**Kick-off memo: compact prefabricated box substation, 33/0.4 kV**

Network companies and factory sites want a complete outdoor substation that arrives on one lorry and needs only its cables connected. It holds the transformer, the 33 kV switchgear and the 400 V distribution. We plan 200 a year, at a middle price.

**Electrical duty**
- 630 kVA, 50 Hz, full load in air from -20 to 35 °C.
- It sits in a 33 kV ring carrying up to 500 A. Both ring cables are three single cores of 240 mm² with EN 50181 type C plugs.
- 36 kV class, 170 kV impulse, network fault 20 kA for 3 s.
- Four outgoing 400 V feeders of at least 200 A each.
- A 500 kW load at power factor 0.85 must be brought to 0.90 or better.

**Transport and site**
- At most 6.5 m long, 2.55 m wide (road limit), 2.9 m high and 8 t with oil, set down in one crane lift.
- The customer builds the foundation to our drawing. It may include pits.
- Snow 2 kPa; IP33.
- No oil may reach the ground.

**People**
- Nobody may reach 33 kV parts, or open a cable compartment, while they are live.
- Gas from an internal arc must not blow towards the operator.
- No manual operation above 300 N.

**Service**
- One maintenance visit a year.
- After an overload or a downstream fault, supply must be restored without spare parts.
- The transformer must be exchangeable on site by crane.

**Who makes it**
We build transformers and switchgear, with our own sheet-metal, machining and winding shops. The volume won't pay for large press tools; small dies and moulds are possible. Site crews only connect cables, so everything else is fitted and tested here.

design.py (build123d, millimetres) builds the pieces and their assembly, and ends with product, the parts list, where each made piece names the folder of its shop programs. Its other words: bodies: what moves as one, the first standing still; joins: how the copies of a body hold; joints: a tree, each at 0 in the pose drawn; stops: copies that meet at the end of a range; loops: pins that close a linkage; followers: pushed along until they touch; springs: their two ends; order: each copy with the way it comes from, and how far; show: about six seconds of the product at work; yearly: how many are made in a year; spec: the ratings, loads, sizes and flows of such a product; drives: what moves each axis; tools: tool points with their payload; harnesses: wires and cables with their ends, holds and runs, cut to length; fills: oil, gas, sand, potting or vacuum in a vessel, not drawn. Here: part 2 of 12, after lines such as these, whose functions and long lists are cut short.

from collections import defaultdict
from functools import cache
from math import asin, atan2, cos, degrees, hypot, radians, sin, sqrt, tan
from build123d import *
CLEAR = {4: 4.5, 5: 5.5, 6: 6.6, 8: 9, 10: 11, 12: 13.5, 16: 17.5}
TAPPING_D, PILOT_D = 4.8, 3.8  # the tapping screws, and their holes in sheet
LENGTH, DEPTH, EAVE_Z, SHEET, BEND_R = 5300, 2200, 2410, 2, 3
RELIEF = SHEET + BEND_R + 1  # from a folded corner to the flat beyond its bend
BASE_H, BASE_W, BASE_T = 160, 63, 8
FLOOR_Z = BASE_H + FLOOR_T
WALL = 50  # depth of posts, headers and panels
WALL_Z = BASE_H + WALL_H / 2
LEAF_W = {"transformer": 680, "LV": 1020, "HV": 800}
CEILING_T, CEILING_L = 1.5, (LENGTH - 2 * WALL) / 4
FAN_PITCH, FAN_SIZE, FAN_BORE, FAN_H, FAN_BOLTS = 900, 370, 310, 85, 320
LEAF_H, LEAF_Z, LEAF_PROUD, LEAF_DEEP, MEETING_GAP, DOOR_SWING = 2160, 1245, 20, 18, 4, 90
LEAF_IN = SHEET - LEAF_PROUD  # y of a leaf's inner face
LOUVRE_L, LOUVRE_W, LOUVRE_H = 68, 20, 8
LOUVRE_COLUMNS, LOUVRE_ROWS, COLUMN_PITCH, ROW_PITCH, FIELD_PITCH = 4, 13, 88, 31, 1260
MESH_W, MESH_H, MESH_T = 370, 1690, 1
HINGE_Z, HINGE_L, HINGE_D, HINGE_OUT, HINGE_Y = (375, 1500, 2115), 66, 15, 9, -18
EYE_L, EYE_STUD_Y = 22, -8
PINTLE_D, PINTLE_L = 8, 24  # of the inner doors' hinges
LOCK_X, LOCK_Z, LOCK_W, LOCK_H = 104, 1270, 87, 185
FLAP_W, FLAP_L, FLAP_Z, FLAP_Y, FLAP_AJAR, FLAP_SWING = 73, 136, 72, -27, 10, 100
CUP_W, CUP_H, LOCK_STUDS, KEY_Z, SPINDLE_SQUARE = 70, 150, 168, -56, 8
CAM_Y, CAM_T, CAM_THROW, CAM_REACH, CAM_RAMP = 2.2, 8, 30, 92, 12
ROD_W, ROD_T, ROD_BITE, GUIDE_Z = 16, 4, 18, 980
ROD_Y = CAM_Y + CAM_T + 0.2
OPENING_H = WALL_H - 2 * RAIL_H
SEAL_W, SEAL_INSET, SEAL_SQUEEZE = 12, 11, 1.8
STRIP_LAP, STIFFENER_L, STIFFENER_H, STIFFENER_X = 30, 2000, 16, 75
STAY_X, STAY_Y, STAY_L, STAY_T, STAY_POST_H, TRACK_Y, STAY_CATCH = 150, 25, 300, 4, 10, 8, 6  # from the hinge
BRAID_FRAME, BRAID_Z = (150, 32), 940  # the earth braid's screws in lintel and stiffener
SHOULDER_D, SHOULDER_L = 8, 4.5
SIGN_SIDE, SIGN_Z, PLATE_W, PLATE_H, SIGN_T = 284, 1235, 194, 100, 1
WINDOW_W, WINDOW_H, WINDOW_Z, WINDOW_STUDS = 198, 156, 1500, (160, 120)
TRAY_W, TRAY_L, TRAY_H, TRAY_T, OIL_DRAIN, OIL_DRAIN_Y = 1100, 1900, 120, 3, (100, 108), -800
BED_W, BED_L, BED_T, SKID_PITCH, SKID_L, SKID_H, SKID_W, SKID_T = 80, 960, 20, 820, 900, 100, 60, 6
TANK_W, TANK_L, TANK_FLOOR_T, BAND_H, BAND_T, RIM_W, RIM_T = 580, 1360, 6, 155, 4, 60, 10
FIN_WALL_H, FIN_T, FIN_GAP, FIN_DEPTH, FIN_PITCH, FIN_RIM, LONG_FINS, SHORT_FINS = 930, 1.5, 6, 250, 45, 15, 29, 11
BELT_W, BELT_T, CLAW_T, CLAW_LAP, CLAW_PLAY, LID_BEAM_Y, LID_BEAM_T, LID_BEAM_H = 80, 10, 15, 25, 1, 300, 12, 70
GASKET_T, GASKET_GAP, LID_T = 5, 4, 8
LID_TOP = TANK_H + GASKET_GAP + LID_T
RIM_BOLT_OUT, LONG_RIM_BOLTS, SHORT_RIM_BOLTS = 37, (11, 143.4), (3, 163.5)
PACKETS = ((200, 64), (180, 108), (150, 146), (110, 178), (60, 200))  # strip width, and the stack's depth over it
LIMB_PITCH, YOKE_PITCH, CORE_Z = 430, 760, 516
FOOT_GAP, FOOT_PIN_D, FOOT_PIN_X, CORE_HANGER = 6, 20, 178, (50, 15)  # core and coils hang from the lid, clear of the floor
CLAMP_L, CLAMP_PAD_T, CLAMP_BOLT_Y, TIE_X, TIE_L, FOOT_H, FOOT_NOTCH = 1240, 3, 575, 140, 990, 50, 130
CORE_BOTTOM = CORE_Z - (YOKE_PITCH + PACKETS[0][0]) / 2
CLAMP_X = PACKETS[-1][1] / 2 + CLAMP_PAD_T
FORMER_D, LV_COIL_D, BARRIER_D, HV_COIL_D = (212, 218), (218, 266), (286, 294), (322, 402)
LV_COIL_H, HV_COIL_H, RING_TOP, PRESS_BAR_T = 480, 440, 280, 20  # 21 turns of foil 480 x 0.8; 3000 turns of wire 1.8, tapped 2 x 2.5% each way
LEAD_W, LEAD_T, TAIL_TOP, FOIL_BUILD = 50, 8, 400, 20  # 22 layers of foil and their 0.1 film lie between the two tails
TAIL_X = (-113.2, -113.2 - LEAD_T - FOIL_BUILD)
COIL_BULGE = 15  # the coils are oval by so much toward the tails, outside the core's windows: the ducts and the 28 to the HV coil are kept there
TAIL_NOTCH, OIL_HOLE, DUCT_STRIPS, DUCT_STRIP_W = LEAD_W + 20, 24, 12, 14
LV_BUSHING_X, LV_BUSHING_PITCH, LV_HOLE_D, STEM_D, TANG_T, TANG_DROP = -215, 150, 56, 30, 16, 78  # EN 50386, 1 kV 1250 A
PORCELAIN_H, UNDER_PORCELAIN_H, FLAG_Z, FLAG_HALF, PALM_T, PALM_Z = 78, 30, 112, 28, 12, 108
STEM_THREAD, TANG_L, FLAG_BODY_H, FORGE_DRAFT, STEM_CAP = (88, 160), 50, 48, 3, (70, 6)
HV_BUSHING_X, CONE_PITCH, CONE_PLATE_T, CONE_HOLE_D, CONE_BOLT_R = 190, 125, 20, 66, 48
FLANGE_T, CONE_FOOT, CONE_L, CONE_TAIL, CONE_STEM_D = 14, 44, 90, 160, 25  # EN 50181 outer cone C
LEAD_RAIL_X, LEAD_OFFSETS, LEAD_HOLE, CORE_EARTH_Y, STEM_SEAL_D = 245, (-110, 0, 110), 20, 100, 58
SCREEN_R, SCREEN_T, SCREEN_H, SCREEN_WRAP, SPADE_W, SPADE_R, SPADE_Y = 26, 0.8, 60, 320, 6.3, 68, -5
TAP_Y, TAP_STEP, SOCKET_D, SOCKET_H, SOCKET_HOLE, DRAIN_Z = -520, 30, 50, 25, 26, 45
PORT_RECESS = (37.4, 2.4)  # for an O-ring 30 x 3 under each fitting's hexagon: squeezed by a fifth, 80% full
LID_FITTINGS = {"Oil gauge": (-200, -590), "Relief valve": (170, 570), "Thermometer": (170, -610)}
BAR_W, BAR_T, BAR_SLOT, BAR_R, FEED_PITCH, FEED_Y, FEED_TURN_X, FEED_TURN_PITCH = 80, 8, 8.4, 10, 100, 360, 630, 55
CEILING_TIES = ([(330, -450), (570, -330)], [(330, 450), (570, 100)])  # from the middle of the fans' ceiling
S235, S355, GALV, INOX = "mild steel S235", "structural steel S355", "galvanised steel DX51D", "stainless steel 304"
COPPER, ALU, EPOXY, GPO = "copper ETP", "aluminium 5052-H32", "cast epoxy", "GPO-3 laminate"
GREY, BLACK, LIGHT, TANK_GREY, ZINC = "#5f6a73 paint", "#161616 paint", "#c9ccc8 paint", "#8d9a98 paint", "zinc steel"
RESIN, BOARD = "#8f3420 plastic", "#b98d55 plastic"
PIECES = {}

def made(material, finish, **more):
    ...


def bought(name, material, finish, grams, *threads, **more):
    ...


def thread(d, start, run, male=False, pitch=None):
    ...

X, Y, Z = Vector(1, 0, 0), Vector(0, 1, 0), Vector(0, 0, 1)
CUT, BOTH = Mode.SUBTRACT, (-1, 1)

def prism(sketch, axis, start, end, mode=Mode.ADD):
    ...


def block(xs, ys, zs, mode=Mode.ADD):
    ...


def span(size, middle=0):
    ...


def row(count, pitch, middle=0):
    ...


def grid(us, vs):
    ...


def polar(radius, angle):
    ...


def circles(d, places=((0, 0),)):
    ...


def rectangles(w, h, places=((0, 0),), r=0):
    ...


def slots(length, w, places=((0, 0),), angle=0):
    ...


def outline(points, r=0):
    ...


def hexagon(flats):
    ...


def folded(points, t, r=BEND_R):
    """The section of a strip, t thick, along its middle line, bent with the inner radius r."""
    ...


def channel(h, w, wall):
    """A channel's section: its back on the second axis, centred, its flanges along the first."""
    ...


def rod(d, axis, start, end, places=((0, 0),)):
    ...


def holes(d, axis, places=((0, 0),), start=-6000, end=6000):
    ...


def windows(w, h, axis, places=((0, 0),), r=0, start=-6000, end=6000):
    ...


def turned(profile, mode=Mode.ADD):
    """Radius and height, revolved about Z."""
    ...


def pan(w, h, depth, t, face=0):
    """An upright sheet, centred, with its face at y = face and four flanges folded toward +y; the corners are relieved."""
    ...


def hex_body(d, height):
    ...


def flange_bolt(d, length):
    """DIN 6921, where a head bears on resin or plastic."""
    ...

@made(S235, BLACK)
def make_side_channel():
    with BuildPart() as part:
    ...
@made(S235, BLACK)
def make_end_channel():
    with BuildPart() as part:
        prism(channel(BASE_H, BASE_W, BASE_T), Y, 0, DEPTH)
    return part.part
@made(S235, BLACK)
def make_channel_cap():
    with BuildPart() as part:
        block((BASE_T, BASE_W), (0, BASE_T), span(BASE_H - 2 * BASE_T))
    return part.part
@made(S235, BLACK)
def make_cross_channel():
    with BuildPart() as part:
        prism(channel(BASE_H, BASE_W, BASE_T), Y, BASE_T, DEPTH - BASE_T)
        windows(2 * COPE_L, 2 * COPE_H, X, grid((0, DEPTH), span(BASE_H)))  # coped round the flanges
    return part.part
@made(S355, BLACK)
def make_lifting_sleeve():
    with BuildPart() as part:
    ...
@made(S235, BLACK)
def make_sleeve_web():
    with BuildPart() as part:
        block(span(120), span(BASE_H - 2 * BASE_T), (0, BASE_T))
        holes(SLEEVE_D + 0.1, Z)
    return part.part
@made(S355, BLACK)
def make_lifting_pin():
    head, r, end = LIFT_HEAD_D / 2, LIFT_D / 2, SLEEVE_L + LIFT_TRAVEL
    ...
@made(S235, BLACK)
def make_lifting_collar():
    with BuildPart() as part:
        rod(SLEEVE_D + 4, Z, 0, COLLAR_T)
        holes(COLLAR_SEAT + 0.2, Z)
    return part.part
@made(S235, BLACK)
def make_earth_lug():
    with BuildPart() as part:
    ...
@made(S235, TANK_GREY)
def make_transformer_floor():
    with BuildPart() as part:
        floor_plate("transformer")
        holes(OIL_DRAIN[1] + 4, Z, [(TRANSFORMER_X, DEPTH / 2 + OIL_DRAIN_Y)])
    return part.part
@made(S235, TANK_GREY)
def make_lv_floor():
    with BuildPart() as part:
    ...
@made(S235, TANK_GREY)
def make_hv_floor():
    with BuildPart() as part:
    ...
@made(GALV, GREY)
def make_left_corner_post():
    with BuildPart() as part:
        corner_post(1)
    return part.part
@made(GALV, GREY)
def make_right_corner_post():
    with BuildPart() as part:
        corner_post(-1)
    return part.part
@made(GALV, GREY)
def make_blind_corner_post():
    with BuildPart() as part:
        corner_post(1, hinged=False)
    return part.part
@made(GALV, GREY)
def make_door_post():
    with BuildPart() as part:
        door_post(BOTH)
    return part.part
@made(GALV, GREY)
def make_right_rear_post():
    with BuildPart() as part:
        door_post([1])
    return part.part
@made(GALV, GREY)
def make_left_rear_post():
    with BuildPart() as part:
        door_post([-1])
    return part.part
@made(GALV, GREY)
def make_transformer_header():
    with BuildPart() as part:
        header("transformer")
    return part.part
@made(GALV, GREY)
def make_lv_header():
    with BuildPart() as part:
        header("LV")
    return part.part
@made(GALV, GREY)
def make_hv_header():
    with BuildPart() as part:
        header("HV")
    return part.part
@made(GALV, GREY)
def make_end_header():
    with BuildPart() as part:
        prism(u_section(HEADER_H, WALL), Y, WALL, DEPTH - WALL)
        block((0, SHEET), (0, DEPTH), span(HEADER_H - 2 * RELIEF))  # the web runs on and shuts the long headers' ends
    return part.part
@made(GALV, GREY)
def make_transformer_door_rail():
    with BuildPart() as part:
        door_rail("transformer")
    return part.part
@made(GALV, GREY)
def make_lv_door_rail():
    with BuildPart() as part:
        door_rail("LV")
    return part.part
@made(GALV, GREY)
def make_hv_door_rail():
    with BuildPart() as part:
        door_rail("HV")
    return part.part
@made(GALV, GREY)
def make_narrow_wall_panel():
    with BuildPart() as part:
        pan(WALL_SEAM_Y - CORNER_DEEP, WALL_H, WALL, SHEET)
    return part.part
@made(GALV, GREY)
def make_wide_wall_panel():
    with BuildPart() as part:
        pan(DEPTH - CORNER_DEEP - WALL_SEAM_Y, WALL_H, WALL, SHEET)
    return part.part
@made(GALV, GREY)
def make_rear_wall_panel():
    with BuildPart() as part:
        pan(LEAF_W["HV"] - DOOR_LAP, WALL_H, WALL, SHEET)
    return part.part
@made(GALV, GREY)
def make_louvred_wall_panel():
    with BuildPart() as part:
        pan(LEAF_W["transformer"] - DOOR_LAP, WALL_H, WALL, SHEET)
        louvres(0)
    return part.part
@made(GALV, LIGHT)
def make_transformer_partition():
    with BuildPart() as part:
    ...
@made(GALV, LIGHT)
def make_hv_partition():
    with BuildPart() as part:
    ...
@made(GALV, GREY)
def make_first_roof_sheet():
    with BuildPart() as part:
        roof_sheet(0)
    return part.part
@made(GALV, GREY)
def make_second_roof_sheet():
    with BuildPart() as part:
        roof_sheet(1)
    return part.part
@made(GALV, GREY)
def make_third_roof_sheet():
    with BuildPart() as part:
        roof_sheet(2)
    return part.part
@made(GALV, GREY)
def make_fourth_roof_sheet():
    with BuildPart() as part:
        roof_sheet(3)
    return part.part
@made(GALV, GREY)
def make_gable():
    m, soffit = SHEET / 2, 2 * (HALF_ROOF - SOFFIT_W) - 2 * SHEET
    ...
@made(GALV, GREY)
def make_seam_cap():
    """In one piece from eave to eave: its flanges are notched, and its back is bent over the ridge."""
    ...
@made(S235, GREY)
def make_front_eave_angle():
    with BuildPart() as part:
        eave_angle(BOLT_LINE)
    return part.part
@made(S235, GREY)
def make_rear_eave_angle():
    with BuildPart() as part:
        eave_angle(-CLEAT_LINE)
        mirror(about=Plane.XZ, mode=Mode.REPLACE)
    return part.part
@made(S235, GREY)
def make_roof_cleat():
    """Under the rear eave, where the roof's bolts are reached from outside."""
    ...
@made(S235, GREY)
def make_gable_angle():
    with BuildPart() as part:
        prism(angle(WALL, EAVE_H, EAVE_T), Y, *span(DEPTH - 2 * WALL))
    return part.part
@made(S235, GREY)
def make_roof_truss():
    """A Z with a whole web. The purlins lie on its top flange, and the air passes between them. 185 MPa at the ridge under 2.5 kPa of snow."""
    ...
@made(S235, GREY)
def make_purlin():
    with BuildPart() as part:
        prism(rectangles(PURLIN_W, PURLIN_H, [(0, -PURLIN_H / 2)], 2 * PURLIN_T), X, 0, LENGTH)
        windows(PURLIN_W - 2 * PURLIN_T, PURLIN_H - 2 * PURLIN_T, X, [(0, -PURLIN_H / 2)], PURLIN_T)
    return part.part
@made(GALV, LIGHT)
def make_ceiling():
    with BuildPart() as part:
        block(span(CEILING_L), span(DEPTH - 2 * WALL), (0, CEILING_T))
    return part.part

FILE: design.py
@made(GALV, LIGHT)
def make_fan_ceiling():
    with BuildPart() as part:
        block(span(CEILING_L), span(DEPTH - 2 * WALL), (CEILING_T - SHEET, CEILING_T))
        holes(FAN_BORE, Z, grid([0], span(FAN_PITCH)))
        windows(8, 3, Z, [(x, v) for lead in CEILING_TIES for x, y in lead for v in span(9, y)])
        holes(PILOT_D, Z, [p for y in span(FAN_PITCH) for p in grid(span(FAN_BOLTS), span(FAN_BOLTS, y))])
    return part.part


FAN = "axial fan 300 mm 230 V 75 W 1400 rpm 1700 m3/h with outer-rotor motor and guard"


@bought(FAN, S235, "black paint", 2300)
def make_fan_case():
    with BuildPart() as part:
        prism(rectangles(FAN_SIZE, FAN_SIZE, r=12), Z, -2, 0)
        rod(FAN_BORE + 4, Z, -FAN_H, 0)
        holes(FAN_BORE, Z, start=2 - FAN_H)
        for r in range(52, 150, 13):  # finger guard
            turned([(r, -FAN_H), (r + 10, -FAN_H), (r + 10, 2 - FAN_H), (r, 2 - FAN_H)], CUT)
        for w, d in ((FAN_BORE, 8), (8, FAN_BORE)):
            block(span(w), span(d), (-FAN_H, 2 - FAN_H))
        rod(92, Z, -FAN_H, 20 - FAN_H)
        rod(12, Z, -FAN_H, -20)
        block((FAN_BORE / 2 + 1, FAN_SIZE / 2), span(60), (-60, -10))  # terminal box
        holes(CLEAR[5], Z, grid(span(FAN_BOLTS), span(FAN_BOLTS)))
    return part.part


@bought(FAN, S235, "black paint", 900)
def make_fan_rotor():
    with BuildPart() as part:
        rod(92, Z, 21 - FAN_H, -10)
        with Locations(*[Rot(0, 0, 72 * k) * Pos(92, 0, -37) * Rot(28, 0, 0) for k in range(5)]):
            Box(110, 76, 1.5)
        holes(12.1, Z, end=-20)
    return part.part


# ======== Doors. y = 0 is the face of the frame
# The cut edges of leaves, wall panels and roof sheets are dressed by hand with a flap wheel, 0.2 to 0.5, before coating
def leaf_width(room):
    return LEAF_W[room] - MEETING_GAP / 2


@cache
def louvre_hood(y):
    """What lies under a louvre's outer face, or under its inner face one sheet lower; it opens downward."""
    foot, ridge, low = LOUVRE_L / 2, LOUVRE_L / 2 - LOUVRE_H, -LOUVRE_W / 2
    with BuildPart() as hood:
        prism(outline([(y, -low), (y - LOUVRE_H, low), (y + SHEET, low), (y + SHEET, -low)]), X, -foot, foot)
        prism(outline([(-foot, y + SHEET), (-foot, y), (-ridge, y - LOUVRE_H), (ridge, y - LOUVRE_H), (foot, y), (foot, y + SHEET)]), Z, low, -low, Mode.INTERSECT)
    return hood.part


def louvres(face):
    heights = [z for field in span(FIELD_PITCH) for z in row(LOUVRE_ROWS, ROW_PITCH, field)]
    with Locations(*[(x, face, z) for x, z in grid(row(LOUVRE_COLUMNS, COLUMN_PITCH), heights)]):
        add(louvre_hood(0))
        add(louvre_hood(SHEET), mode=CUT)


def leaf(room, hand):
    """A louvred leaf about its middle. hand is -1 if it is hinged on the left, 1 on the right, where it takes the lock."""
    w = leaf_width(room)
    pan(w, LEAF_H, LEAF_DEEP, SHEET, -LEAF_PROUD)
    holes(CLEAR[5], X, [(EYE_STUD_Y, z - LEAF_Z) for z in HINGE_Z], *span(4 * SHEET, hand * w / 2))
    if hand > 0:
        x, z = LOCK_X - (w + MEETING_GAP) / 2, LOCK_Z - LEAF_Z
        windows(CUP_W + 1, CUP_H + 1, Y, [(x, z)], 2)
        holes(CLEAR[5], Y, grid([x], span(LOCK_STUDS, z)))
    louvres(-LEAF_PROUD)


@made(GALV, GREY)
def make_transformer_left_door():
    with BuildPart() as part:
        leaf("transformer", -1)
    return part.part


@made(GALV, GREY)
def make_transformer_right_door():
    with BuildPart() as part:
        leaf("transformer", 1)
    return part.part


@made(GALV, GREY)
def make_lv_left_door():
    with BuildPart() as part:
        leaf("LV", -1)
    return part.part


@made(GALV, GREY)
def make_lv_right_door():
    with BuildPart() as part:
        leaf("LV", 1)
    return part.part


@made(GALV, GREY)
def make_lv_window_door():
    z = WINDOW_Z - LEAF_Z
    with BuildPart() as part:
        add(make_lv_right_door())
        windows(WINDOW_W - 58, WINDOW_H - 56, Y, [(0, z)], 8)
        holes(CLEAR[5], Y, grid(span(WINDOW_STUDS[0]), span(WINDOW_STUDS[1], z)))
    return part.part


@made(GALV, GREY)
def make_hv_left_door():
    with BuildPart() as part:
        leaf("HV", -1)
    return part.part


@made(GALV, GREY)
def make_hv_right_door():
    with BuildPart() as part:
        leaf("HV", 1)
    return part.part


@made(GALV, GREY)
def make_stiffener():
    m = SHEET / 2
    with BuildPart() as part:
        prism(folded([(-32, m), (-15, m), (-15, STIFFENER_H - m), (15, STIFFENER_H - m), (15, m), (32, m)], SHEET), Z, *span(STIFFENER_L))
        holes(5, Y, [(0, BRAID_Z)])
    return part.part


@made(GALV, GREY)
def make_meeting_strip():
    m = SHEET / 2
    with BuildPart() as part:
        prism(folded([(-2 * STRIP_LAP, LEAF_IN + m), (-STRIP_LAP, LEAF_IN + m), (-STRIP_LAP, m), (STRIP_LAP, m)], SHEET), Z, *span(OPENING_H - 10))
    return part.part


@bought("expanded steel mesh 370 x 1690, 2 mm openings, cut out for a window", S235, "#30363a paint", 1250)
def make_louvre_mesh():
    with BuildPart() as part:
        block(span(MESH_W), (0, MESH_T), span(MESH_H))
        windows(COLUMN_PITCH - 3, 9, Y, grid(row(LOUVRE_COLUMNS, COLUMN_PITCH), [z for field in span(FIELD_PITCH) for z in row(37, 11, field)]))  # the strands
        windows(WINDOW_W + 20, WINDOW_H + 20, Y, [(0, WINDOW_Z - LEAF_Z)])
    return part.part


def door_seal(room, closed=False):
    """Along the top, the hinged side and the bottom of a leaf; on a right leaf it closes along the meeting edge."""
    w, h = leaf_width(room), LEAF_H - 2 * SEAL_INSET
    block((SEAL_INSET - w / 2, w / 2 - RELIEF), (LEAF_IN, SEAL_SQUEEZE), span(h))
    block((SEAL_INSET + SEAL_W - w / 2, w / 2), (LEAF_IN, SEAL_SQUEEZE), span(h - 2 * SEAL_W), CUT)
    if closed:
        block((w / 2 - SEAL_INSET - SEAL_W, w / 2 - SEAL_INSET), (LEAF_IN, SEAL_SQUEEZE), span(h))


@bought("EPDM bulb seal 12 x 20, self-adhesive, 3.5 m", "rubber EPDM", "black rubber", 350)
def make_transformer_door_seal():
    with BuildPart() as part:
        door_seal("transformer")
    return part.part


@bought("EPDM bulb seal 12 x 20, self-adhesive, 4.2 m", "rubber EPDM", "black rubber", 420)
def make_lv_door_seal():
    with BuildPart() as part:
        door_seal("LV")
    return part.part


@bought("EPDM bulb seal 12 x 20, self-adhesive, 3.7 m", "rubber EPDM", "black rubber", 370)
def make_hv_door_seal():
    with BuildPart() as part:
        door_seal("HV")
    return part.part


@bought("EPDM bulb seal 12 x 20, self-adhesive, 5.6 m", "rubber EPDM", "black rubber", 560)
def make_transformer_seal_loop():
    with BuildPart() as part:
        door_seal("transformer", closed=True)
    return part.part


@bought("EPDM bulb seal 12 x 20, self-adhesive, 6.3 m", "rubber EPDM", "black rubber", 630)
def make_lv_seal_loop():
    with BuildPart() as part:
        door_seal("LV", closed=True)
    return part.part


@bought("EPDM bulb seal 12 x 20, self-adhesive, 5.8 m", "rubber EPDM", "black rubber", 580)
def make_hv_seal_loop():
    with BuildPart() as part:
        door_seal("HV", closed=True)
    return part.part


HINGE = "external cabinet hinge 66 mm with studs"


@bought(HINGE, "zinc", "chrome", 85, thread(6, (0, 0, 0), Y * 10, True))
def make_hinge_body():
    with BuildPart() as part:
        rod(HINGE_D, Z, *span(HINGE_L), [(0, HINGE_Y)])
        fillet(part.edges().filter_by(GeomType.CIRCLE), 3)
        block(span(HINGE_D - 3), (HINGE_Y, 0), span(HINGE_L - 8))
        block(span(HINGE_D), (2 * HINGE_Y, -4), span(EYE_L + 0.2), CUT)
        rod(6, Z, *span(EYE_L + 1), [(0, HINGE_Y)])
        rod(6, Y, 0, 10)
    return part.part


@bought(HINGE, "zinc", "chrome", 35, thread(5, (HINGE_OUT, EYE_STUD_Y, 0), X * 8, True))
def make_hinge_eye():
    with BuildPart() as part:
        rod(HINGE_D, Z, *span(EYE_L), [(0, HINGE_Y)])
        block((0, HINGE_OUT), (-LEAF_PROUD - 2, -4.5), span(EYE_L))
        holes(6.1, Z, [(0, HINGE_Y)])
        rod(5, X, HINGE_OUT, HINGE_OUT + 8, [(EYE_STUD_Y, 0)])
    return part.part


LIFT_OFF = "weld-on lift-off hinge 66 mm, pin 8"


@bought(LIFT_OFF, S235, LIGHT, 80)
def make_hinge_pintle():
    with BuildPart() as part:
        rod(HINGE_D, Z, -HINGE_L / 2, 0, [(0, HINGE_Y)])
        block(span(HINGE_D - 3), (HINGE_Y, 0), (-HINGE_L / 2, 0))
        rod(PINTLE_D, Z, 0, PINTLE_L, [(0, HINGE_Y)])
        chamfer(part.edges().sort_by(Axis.Z)[-1], 1.5)
    return part.part


@bought(LIFT_OFF, S235, LIGHT, 50)
def make_hinge_socket():
    with BuildPart() as part:
        rod(HINGE_D, Z, 0, HINGE_L / 2, [(0, HINGE_Y)])
        block((0, HINGE_OUT), (-LEAF_PROUD, -4.5), (0, HINGE_L / 2))
        holes(PINTLE_D + 0.2, Z, [(0, HINGE_Y)], end=PINTLE_L + 2)
    return part.part


LOCK = "substation door lock 87 x 185 with rain flap, key cylinder and quarter-turn handle"
SPINDLE_Z = WALL_Z - LOCK_Z


@bought(LOCK, INOX, "stainless steel", 480, *[thread(5, (0, -LEAF_PROUD, z), Y * 9, True) for z in span(LOCK_STUDS)])
def make_lock_case():
    face = -LEAF_PROUD - 3
    with BuildPart() as part:
        prism(rectangles(LOCK_W, LOCK_H, r=4), Y, face, -LEAF_PROUD)
        chamfer(part.edges().group_by(Axis.Y)[0], 1.5)
        prism(rectangles(CUP_W, CUP_H, r=3), Y, -LEAF_PROUD, 0)
        block(span(CUP_W - 4), (face, -2), span(FLAP_L - 8), CUT)
        for x in span(FLAP_W + 4.4):
            block(span(4, x), (FLAP_Y - 4, face), span(8, FLAP_Z))
        rod(3, X, *span(FLAP_W + 2), [(FLAP_Y, FLAP_Z)])
        rod(14, Y, -LEAF_PROUD, -2, [(0, KEY_Z)])
        windows(2.2, 7.2, Y, [(0, KEY_Z)], end=-4)
        holes(14.1, Y, [(0, SPINDLE_Z)])
        rod(5, Y, -LEAF_PROUD, 9 - LEAF_PROUD, grid([0], span(LOCK_STUDS)))
    return part.part


@bought(LOCK, INOX, "stainless steel", 130)
def make_lock_flap():
    with BuildPart() as part:
        block(span(FLAP_W), (-2, 4), (-FLAP_L, -5))
        chamfer(part.edges().group_by(Axis.Y)[0], 1.5)
        block(span(FLAP_W - 4), (-0.5, 4), (2 - FLAP_L, -7), CUT)
        prism(outline([(-2, 14 - FLAP_L), (-6, 5 - FLAP_L), (-6, 3 - FLAP_L), (-2, 3 - FLAP_L)]), X, *span(FLAP_W - 24))  # finger lip
        block(span(FLAP_W - 6), (-1, 1), (-6, 0))
        rod(7, X, *span(FLAP_W))
        holes(3.1, X)
    return part.part


@bought(LOCK, "zinc", "chrome", 70, thread(5, (0, CAM_Y + CAM_T - 0.1, 0), -Y * 12))
def make_lock_handle():
    with BuildPart() as part:
        rod(22, Y, -8, -2)
        prism(slots(40, 10, angle=90), Y, -19, -8)
        rod(14, Y, -2, CAM_Y)
        block(span(SPINDLE_SQUARE), (CAM_Y, CAM_Y + CAM_T - 0.1), span(SPINDLE_SQUARE))
        holes(5, Y, start=CAM_Y + CAM_T - 12.1)
    return part.part


@bought(LOCK, "nickel silver", "nickel", 30)
def make_keys():
    with BuildPart() as part:
        block(span(2), (-6, 16), span(7))
        rod(22.6, X, -1, 1, [(-16, 0)])
        with Locations(Pos(0, -16, -21) * Rot(90, 0, 0)):
            Torus(15, 1)
        for lean in (-22, 18):
            with Locations(Pos(0, -16, -21) * Rot(0, lean, 0)):
                with Locations(Pos(0, 0, -23) * Rot(90, 0, 0)):
                    Cylinder(11, 2.4)
                with Locations((0, 0, -46)):
                    Box(7, 2, 28)
    return part.part


@made(S235, ZINC)
def make_lock_cam():
    with BuildPart() as part:
        prism(slots(2 * CAM_THROW, 20, angle=90), Y, 0, CAM_T)
        prism(outline([(0, -16), (0, 16), (-CAM_REACH, 9), (-CAM_REACH, -9)], 5), Y, 0, CAM_T)
        prism(outline([(-CAM_REACH, 0), (CAM_RAMP - CAM_REACH, 0), (-CAM_REACH, CAM_T / 2)]), Z, *span(40), CUT)  # the ramp draws the leaf onto its seal
        windows(SPINDLE_SQUARE + 0.1, SPINDLE_SQUARE + 0.1, Y)
        holes(6, Y, grid([0], span(2 * CAM_THROW)))
    return part.part


@made(S235, ZINC)
def make_lock_rod():
    tip = OPENING_H / 2 + ROD_BITE - CAM_THROW
    with BuildPart() as part:
        prism(slots(tip - ROD_W / 2 + 4, ROD_W, [(0, (tip - ROD_W / 2 - 4) / 2)], 90), Y, 0, ROD_T)
        prism(outline([(0, tip), (0, tip - CAM_RAMP), (ROD_T / 2, tip)]), X, *span(ROD_W), CUT)  # the tip wedges the leaf onto its seal
        holes(SHOULDER_D + 0.2, Y)
    return part.part


@made(GALV, GREY)
def make_rod_guide():
    with BuildPart() as part:
        prism(folded([(LEAF_IN + SHEET / 2, -25), (LEAF_IN + SHEET / 2, 0), (ROD_Y + 12, 0)], SHEET), X, *span(36))
        windows(ROD_W + 0.6, ROD_T + 0.6, Z, [(0, ROD_Y + ROD_T / 2)])
    return part.part


@bought("shoulder screw 8 x 4.5, M6", INOX, "stainless steel", 7, thread(6, (0, 0, 0), -Z * 6, True))
def make_shoulder_screw():
    with BuildPart() as part:
        rod(13, Z, SHOULDER_L, SHOULDER_L + 4)
        rod(SHOULDER_D, Z, 0, SHOULDER_L)
        rod(6, Z, -6, 0)
        prism(hexagon(4), Z, SHOULDER_L + 1, SHOULDER_L + 4, CUT)
    return part.part


PIECES["Wave washer"] = {"bought": "DIN137 M8"}


@cache
def make_wave_washer():
    with BuildPart() as part:
        rod(16, Z, 0, 0.5)
        holes(8.4, Z)
    return part.part


def stay_reach(opening):
    """How far from the hinge the stay's pin stands in its track."""
    c, s = polar(1, opening)
    back = STAY_Y - HINGE_Y
    return STAY_X * c - back * s + sqrt(STAY_L ** 2 - (STAY_X * s + back * c - (TRACK_Y - HINGE_Y)) ** 2)


TRACK_L = round(stay_reach(0) - stay_reach(DOOR_SWING)) + 4


@made(S235, GREY)
def make_stay_track():
    """With the leaf open, a foot pushes the arm's pin into the notch at the slot's end. This lies square to the arm, and holds the leaf against the wind.
    The track serves both hands, so each end has one."""
    m, lean = STAY_T / 2, degrees(asin((STAY_X + HINGE_Y - TRACK_Y) / STAY_L))
    with BuildPart() as part:
        prism(folded([(LEAF_IN + m, 30), (LEAF_IN + m, m), (TRACK_Y + 13, m)], STAY_T, STAY_T), X, *span(TRACK_L + 36))
        prism(slots(TRACK_L, SHOULDER_D + 0.3, [(0, TRACK_Y)]), Z, 0, STAY_T, CUT)
        for side in BOTH:
            way = side * lean - 90
            prism(Pos(side * TRACK_L / 2, TRACK_Y) * slots(STAY_CATCH, SHOULDER_D + 0.3, [polar(STAY_CATCH / 2, way)], way), Z, 0, STAY_T, CUT)
    return part.part


@made(S235, ZINC)
def make_stay_arm():
    with BuildPart() as part:
        prism(slots(STAY_L, 20, [(STAY_L / 2, 0)]), Z, 0, STAY_T)
        holes(SHOULDER_D + 0.2, Z)
        holes(6, Z, [(STAY_L, 0)])
    return part.part


@made(S235, GREY)
def make_stay_post():
    with BuildPart() as part:
        rod(20, Z, 0, STAY_POST_H)
        holes(6, Z)
    return part.part


@made(ALU, "#f2f0dc paint")
def make_warning_sign():
    with BuildPart() as part:
        prism(outline([(-SIGN_SIDE / 2, 0), (SIGN_SIDE / 2, 0), (0, SIGN_SIDE * sin(radians(60)))], 5), Y, -SIGN_T, 0)
    return part.part


@made(ALU, "white paint")
def make_room_plate():
    with BuildPart() as part:
        prism(rectangles(PLATE_W, PLATE_H, [(0, PLATE_H / 2)], 2), Y, -SIGN_T, 0)
    return part.part


WINDOW_POINTS = grid(span(WINDOW_STUDS[0]), span(WINDOW_STUDS[1]))


@bought("meter window 198 x 156, blue polycarbonate, with gasket", "PC", "#0b3585 plastic", 190, *[thread(5, (x, 0, z), Y * 9, True) for x, z in WINDOW_POINTS])
def make_meter_window():
    with BuildPart() as part:
        prism(rectangles(WINDOW_W, WINDOW_H, r=22), Y, -9, 0)
        chamfer(part.edges().group_by(Axis.Y)[0], 3)
        windows(WINDOW_W - 58, WINDOW_H - 56, Y, r=8, end=-3)
        block(span(WINDOW_W - 66), (-15, -9), span(4, WINDOW_H / 2 - 22))  # drip edge
        rod(18, Y, -12, -9, WINDOW_POINTS)
        rod(5, Y, 0, 9, WINDOW_POINTS)
    return part.part


# ======== Transformer: tray and tank
RIM_BOLTS = grid(span(TANK_W + 2 * RIM_BOLT_OUT), row(*LONG_RIM_BOLTS)) + grid(row(*SHORT_RIM_BOLTS), span(TANK_L + 2 * RIM_BOLT_OUT))
LID_EARTH = (TANK_W / 2 + RIM_BOLT_OUT, row(*LONG_RIM_BOLTS)[-3])
LIMB_Y, LV_BUSHING_Y = row(3, LIMB_PITCH), row(4, LV_BUSHING_PITCH)
TIE_POINTS = grid(span(2 * TIE_X), span(LIMB_PITCH))
FOOT_PINS = list(zip(span(2 * FOOT_PIN_X), span(LIMB_PITCH)))
CONE_BOLTS = [polar(CONE_BOLT_R, a) for a in (60, 180, 300)]


@made(S235, BLACK)
def make_oil_tray():
    edge = (TRAY_W - TRAY_T) / 2
    with BuildPart() as part:
        prism(folded([(-edge, TRAY_H), (-edge, TRAY_T / 2), (edge, TRAY_T / 2), (edge, TRAY_H)], TRAY_T, 5), Y, *span(TRAY_L))
        holes(OIL_DRAIN[1] + 0.2, Z, [(0, OIL_DRAIN_Y)])
    return part.part


@made(S235, BLACK)
def make_oil_tray_end():
    with BuildPart() as part:
        block(span(TRAY_W), span(TRAY_T), (0, TRAY_H))
    return part.part


@made(S235, BLACK)
def make_oil_drain():
    """It leads a spill from the tray to the oil pit in the foundation, which holds the whole filling."""
    with BuildPart() as part:
        sleeve(OIL_DRAIN, 20 - FLOOR_Z, TRAY_T)
    return part.part


@made(S235, BLACK)
def make_transformer_rail():
    with BuildPart() as part:
        block(span(BED_L), span(BED_W), (0, BED_T))
        holes(16, Z, grid(span(SKID_PITCH), [0]))
    return part.part


@made(S235, BLACK)
def make_skid_claw():
    """The rear skid's flange is pushed under it, so that only the front skid needs bolts."""
    back, tip, under = BED_W / 2, (SKID_W - SKID_T) / 2 - CLAW_LAP, BED_T + SKID_T + CLAW_PLAY
    with BuildPart() as part:
        prism(outline([(back, 0), (back + 50, 0), (back + 30, under + 28), (tip, under + 28), (tip, under + 3), (tip + 8, under), (back, under)]), X, *span(CLAW_T))
    return part.part


@made(S235, TANK_GREY)
def make_skid():
    with BuildPart() as part:
        prism(Pos(-(SKID_W + SKID_T) / 2, SKID_H / 2) * channel(SKID_H, SKID_W, SKID_T), X, *span(SKID_L))
        holes(CLEAR[16], Z, grid(span(SKID_PITCH), [0]), end=SKID_T)
    return part.part


@made(S235, TANK_GREY)
def make_tank_floor():
    with BuildPart() as part:
        prism(rectangles(TANK_W + 40, TANK_L + 40, r=10), Z, -TANK_FLOOR_T, 0)
    return part.part


@made(S235, TANK_GREY)
def make_tank_band():
    x, y = (TANK_W + BAND_T) / 2, (TANK_L + BAND_T) / 2
    with BuildPart() as part:
        prism(folded([(-TANK_W / 2, y), (x, y), (x, -TANK_L / 2 - BAND_T)], BAND_T, 5), Z, 0, BAND_H)
    return part.part


@made(S235, TANK_GREY)
def make_drain_tank_band():
    with BuildPart() as part:
        add(make_tank_band())
        holes(SOCKET_HOLE, Y, [(0, DRAIN_Z)])
    return part.part


@made(S235, TANK_GREY)
def make_tank_belt():
    """Two of them gird each band beside the fin walls: 170 MPa at 35 kPa."""
    x, y = TANK_W / 2 + BAND_T, TANK_L / 2 + BAND_T
    with BuildPart() as part:
        prism(outline([(-x, y), (x, y), (x, -y - BELT_W), (x + BELT_W, -y - BELT_W), (x + BELT_W, y + BELT_W), (-x, y + BELT_W)]), Z, 0, BELT_T)
    return part.part


@made(S235, TANK_GREY)
def make_foot_pin():
    with BuildPart() as part:
        rod(FOOT_PIN_D, Z, 0, 40)
        chamfer(part.edges().sort_by(Axis.Z)[-1], 6)
    return part.part


def fin_wall(length, count):
    places, high = grid(row(count, FIN_PITCH), [FIN_WALL_H / 2]), FIN_WALL_H - 2 * FIN_RIM
    block(span(length), (0, FIN_T), (0, FIN_WALL_H))
    prism(rectangles(FIN_GAP + 2 * FIN_T, high, places), Y, 0, FIN_DEPTH)
    windows(FIN_GAP, high - 2 * FIN_T, Y, places, end=FIN_DEPTH - FIN_T)


@made(S235, TANK_GREY)
def make_long_fin_wall():
    with BuildPart() as part:
        fin_wall(TANK_L + 2 * FIN_T, LONG_FINS)
    return part.part

@made(S235, TANK_GREY)
def make_short_fin_wall():
    with BuildPart() as part:
        fin_wall(TANK_W, SHORT_FINS)
    return part.part


def rim_bar(length, bolts):
    block(span(length), (0, RIM_W), (0, RIM_T))
    holes(10, Z, grid(row(*bolts), [RIM_BOLT_OUT]))


@made(S235, TANK_GREY)
def make_long_rim_bar():
    with BuildPart() as part:
        rim_bar(TANK_L + 2 * RIM_W, LONG_RIM_BOLTS)
    return part.part


@made(S235, TANK_GREY)
def make_short_rim_bar():
    with BuildPart() as part:
        rim_bar(TANK_W, SHORT_RIM_BOLTS)
    return part.part


@made("rubber NBR", "black rubber")
def make_lid_gasket():
    with BuildPart() as part:
        prism(rectangles(TANK_W + 2 * RIM_W - 18, TANK_L + 2 * RIM_W - 18, r=8), Z, 0, GASKET_T)
        windows(TANK_W + 10, TANK_L + 10, Z, r=5)
        holes(CLEAR[10], Z, RIM_BOLTS)
    return part.part


@made(S235, TANK_GREY)
def make_gasket_stop():
    """A square wire round the rim: the lid is bolted down on it, with the gasket squeezed by a fifth."""
    x, y = (size / 2 + RIM_W - GASKET_GAP / 2 for size in (TANK_W, TANK_L))
    with BuildPart() as part:
        prism(folded([(5, y), (x, y), (x, -y), (-x, -y), (-x, y), (-5, y)], GASKET_GAP, 6), Z, 0, GASKET_GAP)
    return part.part


@made(S235, TANK_GREY)
def make_tank_lid():
    with BuildPart() as part:
        prism(rectangles(TANK_W + 2 * RIM_W, TANK_L + 2 * RIM_W, r=8), Z, -LID_T, 0)
        holes(CLEAR[10], Z, RIM_BOLTS)
        holes(LV_HOLE_D, Z, grid([LV_BUSHING_X], LV_BUSHING_Y))
        holes(CONE_HOLE_D, Z, grid([HV_BUSHING_X], row(3, CONE_PITCH)))
        holes(SOCKET_HOLE, Z, LID_FITTINGS.values())
        holes(STEM_D + 0.5, Z, [(0, TAP_Y)])
    return part.part


@made(S235, TANK_GREY)
def make_lid_beam():
    """It takes the crane's hook, and spreads the pull from one row of bolts to the other."""
    end, eye = TANK_W / 2 + 20, LID_BEAM_H + 22
    with BuildPart() as part:
        prism(outline([(-end, 0), (end, 0), (end, 20), (TIE_X, LID_BEAM_H), (-TIE_X, LID_BEAM_H), (-end, 20)]), Y, *span(LID_BEAM_T))
        rod(100, Y, *span(LID_BEAM_T), [(0, eye)])
        holes(45, Y, [(0, eye)])
    return part.part


@made(INOX, "stainless steel")
def make_tank_socket():
    with BuildPart() as part:
        rod(SOCKET_D, Z, 0, SOCKET_H)
        holes(STEM_D, Z)  # M30 x 2
        holes(PORT_RECESS[0], Z, start=SOCKET_H - PORT_RECESS[1])
    return part.part


PIECES["Port seal"] = {"bought": "ORING 30x3"}


@cache
def make_port_seal():
    with BuildPart() as part:
        Torus(16.5, 1.5)
    return part.part


SPIGOT = thread(STEM_D, (0, 0, 0), -Z * 18, True, 2)


def spigot():
    rod(STEM_D, Z, -18, 0)
    prism(hexagon(41), Z, 0, 14)


@bought("oil level gauge with float and filler cap, M30 x 2", "aluminium 6061-T6", "aluminium", 750, SPIGOT)
def make_oil_gauge():
    with BuildPart() as part:
        spigot()
        turned([(0, 14), (25, 14), (25, 190), (36, 190), (36, 265), (30, 265), (30, 285), (0, 285)])
        holes(22, Z, end=260)
        windows(30, 50, Y, [(0, 228)], 6, end=-31)
    return part.part


@bought("pressure relief valve 15 kPa, M30 x 2", "brass CW617N", "red paint", 600, SPIGOT)
def make_relief_valve():
    with BuildPart() as part:
        spigot()
        turned([(0, 14), (24, 14), (24, 30), (36, 30), (36, 62), (28, 72), (0, 72)])
        holes(22, Z, end=55)
    return part.part


@bought("dial thermometer 0 to 120 C with pocket, M30 x 2", INOX, "stainless steel", 550, SPIGOT)
def make_thermometer():
    with BuildPart() as part:
        spigot()
        rod(14, Z, -150, 30)
        rod(80, Y, *span(28), [(0, 62)])
    return part.part


@bought("oil drain and sampling valve DN20, M30 x 2", "brass CW617N", "brass", 650, SPIGOT)
def make_drain_valve():
    with BuildPart() as part:
        spigot()
        rod(36, Z, 14, 70)
        prism(hexagon(41), Z, 70, 88)
        rod(20, Y, 0, 42, [(0, 42)])
        holes(20, Z, end=40)
    return part.part


# ======== Transformer: core and coils
def stacked(shape):
    """Packets of strip; shape gives a packet's outline from half its width."""
    for width, deep in PACKETS:
        prism(outline(shape(width / 2)), X, *span(deep))


CORE_STEEL, CORE_STRIP = "grain-oriented electrical steel", 0.27


@made(CORE_STEEL, "#6d7177 paint")
def make_yoke():
    with BuildPart() as part:
        stacked(lambda h: [(-LIMB_PITCH - h, -h), (LIMB_PITCH + h, -h), (LIMB_PITCH - h, h), (h, h), (0, 0), (-h, h), (h - LIMB_PITCH, h)])
    return part.part


@made(CORE_STEEL, "#6d7177 paint")
def make_outer_limb():
    end = YOKE_PITCH / 2
    with BuildPart() as part:
        stacked(lambda h: [(-h, h - end), (h, -h - end), (h, end + h), (-h, end - h)])
    return part.part


@made(CORE_STEEL, "#6d7177 paint")
def make_middle_limb():
    end = YOKE_PITCH / 2
    with BuildPart() as part:
        stacked(lambda h: [(-h, h - end), (0, -end), (h, h - end), (h, end - h), (0, end), (-h, end - h)])
    return part.part


@made(S235, "#8a3b2a paint")
def make_yoke_clamp():
    with BuildPart() as part:
        prism(channel(BASE_H, BASE_W, BASE_T), Y, *span(CLAMP_L))
        holes(CLEAR[16], X, grid(span(2 * CLAMP_BOLT_Y), [0]))
        holes(CLEAR[16], Z, grid([TIE_X - CLAMP_X], span(LIMB_PITCH)))
        holes(6, Z, [(TIE_X - CLAMP_X, CORE_EARTH_Y)], start=0)
    return part.part


@made("pressboard", BOARD)
def make_clamp_pad():
    with BuildPart() as part:
        block((-CLAMP_PAD_T, 0), span(CLAMP_L), span(BASE_H))
        holes(CLEAR[16], X, grid(span(2 * CLAMP_BOLT_Y), [0]))
    return part.part


@made(S235, "#8a3b2a paint", threads=[thread(16, (x, 0, FOOT_H), -Z * FOOT_H) for x in span(2 * TIE_X)])
def make_core_foot():
    with BuildPart() as part:
        block(span(400), span(35), (0, FOOT_H))
        block(span(FOOT_NOTCH), span(35), (CORE_BOTTOM - FOOT_GAP - CLAMP_PAD_T, FOOT_H), CUT)
        holes(FOOT_PIN_D + 2, Z, grid(span(2 * FOOT_PIN_X), [0]))
        holes(16, Z, grid(span(2 * TIE_X), [0]))
    return part.part


@made("pressboard", BOARD)
def make_foot_pad():
    with BuildPart() as part:
        block(span(70), span(35), (-CLAMP_PAD_T, 0))
    return part.part


PIECES["Tie rod"] = {"bought": f"ROD M16x{TIE_L}"}


@cache
def make_tie_rod():
    with BuildPart() as part:
        rod(16, Z, -TIE_L, 0)
    return part.part


def sleeve(diameters, start, end):
    rod(diameters[1], Z, start, end)
    holes(diameters[0], Z)


def oval(d):
    return slots(COIL_BULGE, d, [(-COIL_BULGE / 2, 0)])


@made("insulation winding", BOARD)
def make_coil_former():
    with BuildPart() as part:
        sleeve(FORMER_D, *span(LV_COIL_H))
    return part.part


@made("copper winding", "copper")
def make_lv_winding():
    with BuildPart() as part:
        prism(oval(LV_COIL_D[1]) - circles(LV_COIL_D[0]), Z, *span(LV_COIL_H))
        windows(2 * LEAD_T, LEAD_W, Z, grid((TAIL_X[0] + LEAD_T / 2, TAIL_X[1] - LEAD_T / 2), [0]))  # the foil begins on one tail and ends on the other
    return part.part


@made("insulation winding", BOARD)
def make_coil_barrier():
    with BuildPart() as part:
        prism(oval(BARRIER_D[1]) - oval(BARRIER_D[0]), Z, *span(LV_COIL_H))
    return part.part


@made("copper winding", "copper")
def make_hv_winding():
    with BuildPart() as part:
        prism(oval(HV_COIL_D[1]) - oval(HV_COIL_D[0]), Z, *span(HV_COIL_H))
    return part.part


def duct_ladder(inner, outer):
    """Upright strips on a paper band, whose ends lie beside the tails: they carry the next layer and leave the oil its way up."""
    with Locations(*[Pos(-COIL_BULGE * (abs(turn) > 90), 0, 0) * Rot(0, 0, turn) * Pos((inner + outer) / 4, 0, 0) for turn in row(DUCT_STRIPS, 360 / DUCT_STRIPS)]):
        Box(outer - inner, DUCT_STRIP_W, LV_COIL_H)
    prism(oval(inner + 1.2), Z, *span(LV_COIL_H))
    prism(oval(outer - 0.4) - oval(inner + 0.2), Z, *span(LV_COIL_H), Mode.INTERSECT)
    windows(outer, LEAD_W + 2, Z, [(-outer / 2, 0)])


@bought("duct ladder, pressboard strips 14 x 10 on paper, 480 wide", "pressboard", BOARD, 1100)
def make_lv_duct_ladder():
    with BuildPart() as part:
        duct_ladder(LV_COIL_D[1], BARRIER_D[0])
    return part.part


@bought("duct ladder, pressboard strips 14 x 14 on paper, 480 wide", "pressboard", BOARD, 1500)
def make_hv_duct_ladder():
    with BuildPart() as part:
        duct_ladder(BARRIER_D[1], HV_COIL_D[0])
    return part.part


@made("laminated pressboard", BOARD)
def make_coil_end_ring():
    step, outer = HV_COIL_D[0] + 4, HV_COIL_D[1] + 8
    with BuildPart() as part:
        prism(oval(outer) - circles(FORMER_D[0]), Z, HV_COIL_H / 2, RING_TOP)
        prism(oval(step), Z, HV_COIL_H / 2, LV_COIL_H / 2, CUT)
        windows(outer, TAIL_NOTCH, Z, [(-outer / 2, 0)])  # it goes on past the LV tails, which come out here
        holes(OIL_HOLE, Z, [Vector(polar(sum(BARRIER_D) / 4, a)) - X * COIL_BULGE * (abs(a) > 90) for a in range(-135, 136, 30)])  # oil rises through the main duct
    return part.part


@made("densified wood", "beech")
def make_press_bar():
    with BuildPart() as part:
        block((0, BASE_W), span(CLAMP_L), span(PRESS_BAR_T))
        holes(CLEAR[16], Z, grid([TIE_X - CLAMP_X], span(LIMB_PITCH)))
    return part.part


@made("densified wood", "beech")
def make_lead_rail():
    with BuildPart() as part:
        block((0, LEAD_RAIL_X - CLAMP_X + LEAD_HOLE), span(CLAMP_L), span(PRESS_BAR_T))
        holes(CLEAR[16], Z, grid([TIE_X - CLAMP_X], span(LIMB_PITCH)))
        holes(LEAD_HOLE, Z, [(LEAD_RAIL_X - CLAMP_X, limb + y) for limb in LIMB_Y for y in LEAD_OFFSETS])
    return part.part


CLAMP_TOP = CORE_Z + (YOKE_PITCH + BASE_H) / 2


@made(S235, TANK_GREY)
def make_core_hanger():
    w, t = CORE_HANGER
    with BuildPart() as part:
        prism(folded([(-25, t / 2), (45, t / 2), (45, LID_TOP - LID_T - CLAMP_TOP)], t, 20), X, *span(w))
        holes(CLEAR[16], Z)
    return part.part


def coil_tail(start, level, x):
    """It is welded along the whole width of the foil."""
    prism(folded([(start, -LV_COIL_H / 2), (start, level), (x, level), (x, TAIL_TOP)], LEAD_T, 10), Y, *span(LEAD_W))


@made(COPPER, "copper")
def make_phase_tail():
    with BuildPart() as part:
        coil_tail(TAIL_X[1], RING_TOP - 22, LV_BUSHING_X - TANG_T / 2 - 1.5 * LEAD_T)
    return part.part


@made(COPPER, "copper")
def make_star_tail():
    with BuildPart() as part:
        coil_tail(TAIL_X[0], RING_TOP - LEAD_T, LV_BUSHING_X + TANG_T / 2 + 1.5 * LEAD_T)
    return part.part


TANG_Z = LID_TOP - TANG_DROP - CORE_Z


def phase_lead(k):
    start, end, level = LIMB_Y[k], LV_BUSHING_Y[k], TAIL_TOP + 100
    prism(folded([(start, TAIL_TOP - LEAD_W), (start, level), (end, level), (end, TANG_Z + 20)], LEAD_W, 10), X, -LEAD_T, 0)
    holes(CLEAR[12], X, [(end, TANG_Z)])


@made(COPPER, "copper")
def make_l1_lead():
    with BuildPart() as part:
        phase_lead(0)
    return part.part


@made(COPPER, "copper")
def make_l2_lead():
    with BuildPart() as part:
        phase_lead(1)
    return part.part


@made(COPPER, "copper")
def make_l3_lead():
    with BuildPart() as part:
        phase_lead(2)
    return part.part


@made(COPPER, "copper")
def make_star_bar():
    with BuildPart() as part:
        block((0, LEAD_T), span(2 * LIMB_PITCH + LEAD_W), (TAIL_TOP - LEAD_W, TAIL_TOP))
        block((0, LEAD_T), span(LEAD_W, LV_BUSHING_Y[3]), (TAIL_TOP, TANG_Z + 20))
        holes(CLEAR[12], X, [(LV_BUSHING_Y[3], TANG_Z)])
    return part.part


# ======== Bushings and tap switch. z = 0 is the outer face of what carries them
CAP_Z, STEM_FOOT = PORCELAIN_H + 2 * GASKET_GAP, LID_TOP + CONE_PLATE_T - CONE_TAIL


@made("porcelain", "#5a2414 plastic")
def make_upper_porcelain():
    bore = STEM_D / 2 + 1.5
    with BuildPart() as part:
        revolve(Plane.XZ * outline([(bore, 0), (50, 0), (50, 16), (37, 24), (37, 42), (53, 42), (53, 50), (35, 64), (35, PORCELAIN_H), (bore, PORCELAIN_H)], 2), Axis.Z)
    return part.part


@made("porcelain", "#5a2414 plastic")
def make_lower_porcelain():
    bore, neck = STEM_D / 2 + 1.5, LV_HOLE_D / 2 - 1
    with BuildPart() as part:
        turned([(bore, -UNDER_PORCELAIN_H), (36, -UNDER_PORCELAIN_H), (45, -18), (45, 0), (neck, 0), (neck, LID_T), (bore, LID_T)])
    return part.part


@made("rubber NBR", "black rubber")
def make_bushing_gasket():
    with BuildPart() as part:
        sleeve((STEM_D - 1, 96), 0, GASKET_T)
    return part.part


@made("rubber NBR", "black rubber")
def make_stem_seal():
    with BuildPart() as part:
        sleeve((STEM_D - 1, STEM_SEAL_D), 0, GASKET_T)
    return part.part


@made("brass C360", "brass")
def make_stem_cap():
    """The nut turns on it. It bears on the porcelain only through the seal, which has room to spread under its skirt."""
    d, t = STEM_CAP
    with BuildPart() as part:
        sleeve((STEM_D + 0.5, d), 1 - GASKET_GAP, t)
        holes(d - 5, Z, end=0)
    return part.part


@made(COPPER, "copper", threads=[thread(STEM_D, (0, 0, STEM_THREAD[0]), Z * (STEM_THREAD[1] - STEM_THREAD[0]), True, 2)])
def make_lv_stem():
    under, tip = -LID_T - UNDER_PORCELAIN_H, -TANG_DROP - 22
    with BuildPart() as part:
        rod(STEM_D, Z, under, STEM_THREAD[1])
        rod(50, Z, tip, under)
        windows(30, 60, Z, grid(span(TANG_T + 30), [0]), end=tip + TANG_L)
        holes(CLEAR[12], X, [(0, -TANG_DROP)])
    return part.part


PIECES["Stem nut"] = {"bought": "ISO4035 M30x2", "finish": "brass"}


@cache
def make_stem_nut():
    with BuildPart() as part:
        hex_body(STEM_D, 15)
        holes(STEM_D, Z)
    return part.part


def bar_end(u, v):
    """DIN 43673 for a bar of 80: four holes, 40 each way."""
    return grid(span(40, u), span(40, v))


def lap(u, v):
    """Two bolts across a lap inside the switchboard."""
    return grid(span(40, u), [v])


PINCH = (-25, FLAG_BODY_H / 2)


def flag_forging(stock=0):
    """Clamp and palm, drafted from the face that takes the bar."""
    back, palm, tip = -FLAG_HALF - stock, PALM_T - FLAG_HALF, PALM_Z + BAR_W / 2

    def inward(y):
        return (y + FLAG_HALF) * tan(radians(FORGE_DRAFT))

    with BuildPart() as forging:
        with BuildSketch() as side:
            Polygon(*[(y, inward(y)) for y in (back, FLAG_HALF)], *[(y, FLAG_BODY_H - inward(y)) for y in (FLAG_HALF, palm)], *[(y, tip - inward(y)) for y in (palm, back)])
            fillet(side.vertices().filter_by_position(Axis.X, palm, FLAG_HALF), 6)
        prism(side.sketch, X, -BAR_W, BAR_W)
        prism(outline([(hand * (BAR_W / 2 - inward(y)), y) for hand in BOTH for y in (back, FLAG_HALF + 1)[::hand]]), Z, -tip, 2 * tip, Mode.INTERSECT)
        fillet([edge for face in forging.faces() if abs(face.normal_at().X) > 0.9 for edge in face.edges().sort_by(Axis.Y)[1:]], 3)
    return forging.part


@made(COPPER, "tin", threads=[thread(STEM_D, (0, 0, 2), Z * (FLAG_BODY_H - 4), False, 2)])
def make_terminal_flag():
    with BuildPart() as part:
        add(flag_forging())
        holes(STEM_D, Z)
        block((-BAR_W, 0), span(2), (0, FLAG_BODY_H), CUT)
        holes(10, Y, [PINCH])
        holes(CLEAR[10], Y, [PINCH], start=0)
        holes(CLEAR[12], Y, bar_end(0, PALM_Z))
    return part.part


@made(INOX, "stainless steel")
def make_bushing_plate():
    with BuildPart() as part:
        prism(rectangles(130, 3 * CONE_PITCH + 5, r=10), Z, 0, CONE_PLATE_T)
        holes(CONE_HOLE_D, Z, grid([0], row(3, CONE_PITCH)))
        holes(8, Z, [(x, y + middle) for x, y in CONE_BOLTS for middle in row(3, CONE_PITCH)], start=CONE_PLATE_T - 15)
    return part.part


@made(EPOXY, RESIN)
def make_cone_bushing():
    bore, tip, tail = CONE_STEM_D / 2, CONE_FOOT + CONE_L, 20 - CONE_TAIL
    with BuildPart() as part:
        turned([(bore, tail), (22, tail), (32, -25), (32, 0), (58, 0), (58, FLANGE_T), (35, FLANGE_T), (35, CONE_FOOT), (28, CONE_FOOT), (23, tip), (bore, tip)])
        turned([(36, 0), (40.2, 0), (40.2, 2.4), (36, 2.4)], CUT)
        holes(CLEAR[8], Z, CONE_BOLTS)
    return part.part


@made("brass C260", "tin")
def make_bushing_screen():
    """18 pF to the stem. Its tab leaves the resin as a 6.3 spade (DIN 46244) for the voltage indicator."""
    middle = SCREEN_R + SCREEN_T / 2
    with BuildPart() as part:
        with BuildSketch(Plane.XZ):
            with Locations((middle, FLANGE_T / 2)):
                Rectangle(SCREEN_T, SCREEN_H)
        revolve(axis=Axis.Z, revolution_arc=SCREEN_WRAP)
        prism(folded([(middle, 0), (middle, SPADE_Y), (SPADE_R, SPADE_Y)], SCREEN_T, 1), Z, *span(SPADE_W, FLANGE_T / 2))
    return part.part


@made(EPOXY, RESIN)
def make_screened_bushing():
    with BuildPart() as part:
        add(make_cone_bushing())
        add(make_bushing_screen(), mode=CUT)
    return part.part


@made(COPPER, "silver")
def make_cone_stem():
    tip = CONE_FOOT + CONE_L
    with BuildPart() as part:
        rod(CONE_STEM_D, Z, -CONE_TAIL, tip)
        holes(16, Z, start=tip - 34)
        holes(12, Z, end=28 - CONE_TAIL)
    return part.part


@bought("flange bolt M8 x 25", INOX, "stainless steel", 16, thread(8, (0, 0, 0), -Z * 25, True))
def make_bushing_bolt():
    with BuildPart() as part:
        flange_bolt(8, 25)
    return part.part


PIECES["Bushing seal"] = {"bought": "ORING 72x3"}


@cache
def make_bushing_seal():
    with BuildPart() as part:
        Torus(37.5, 1.5)
    return part.part
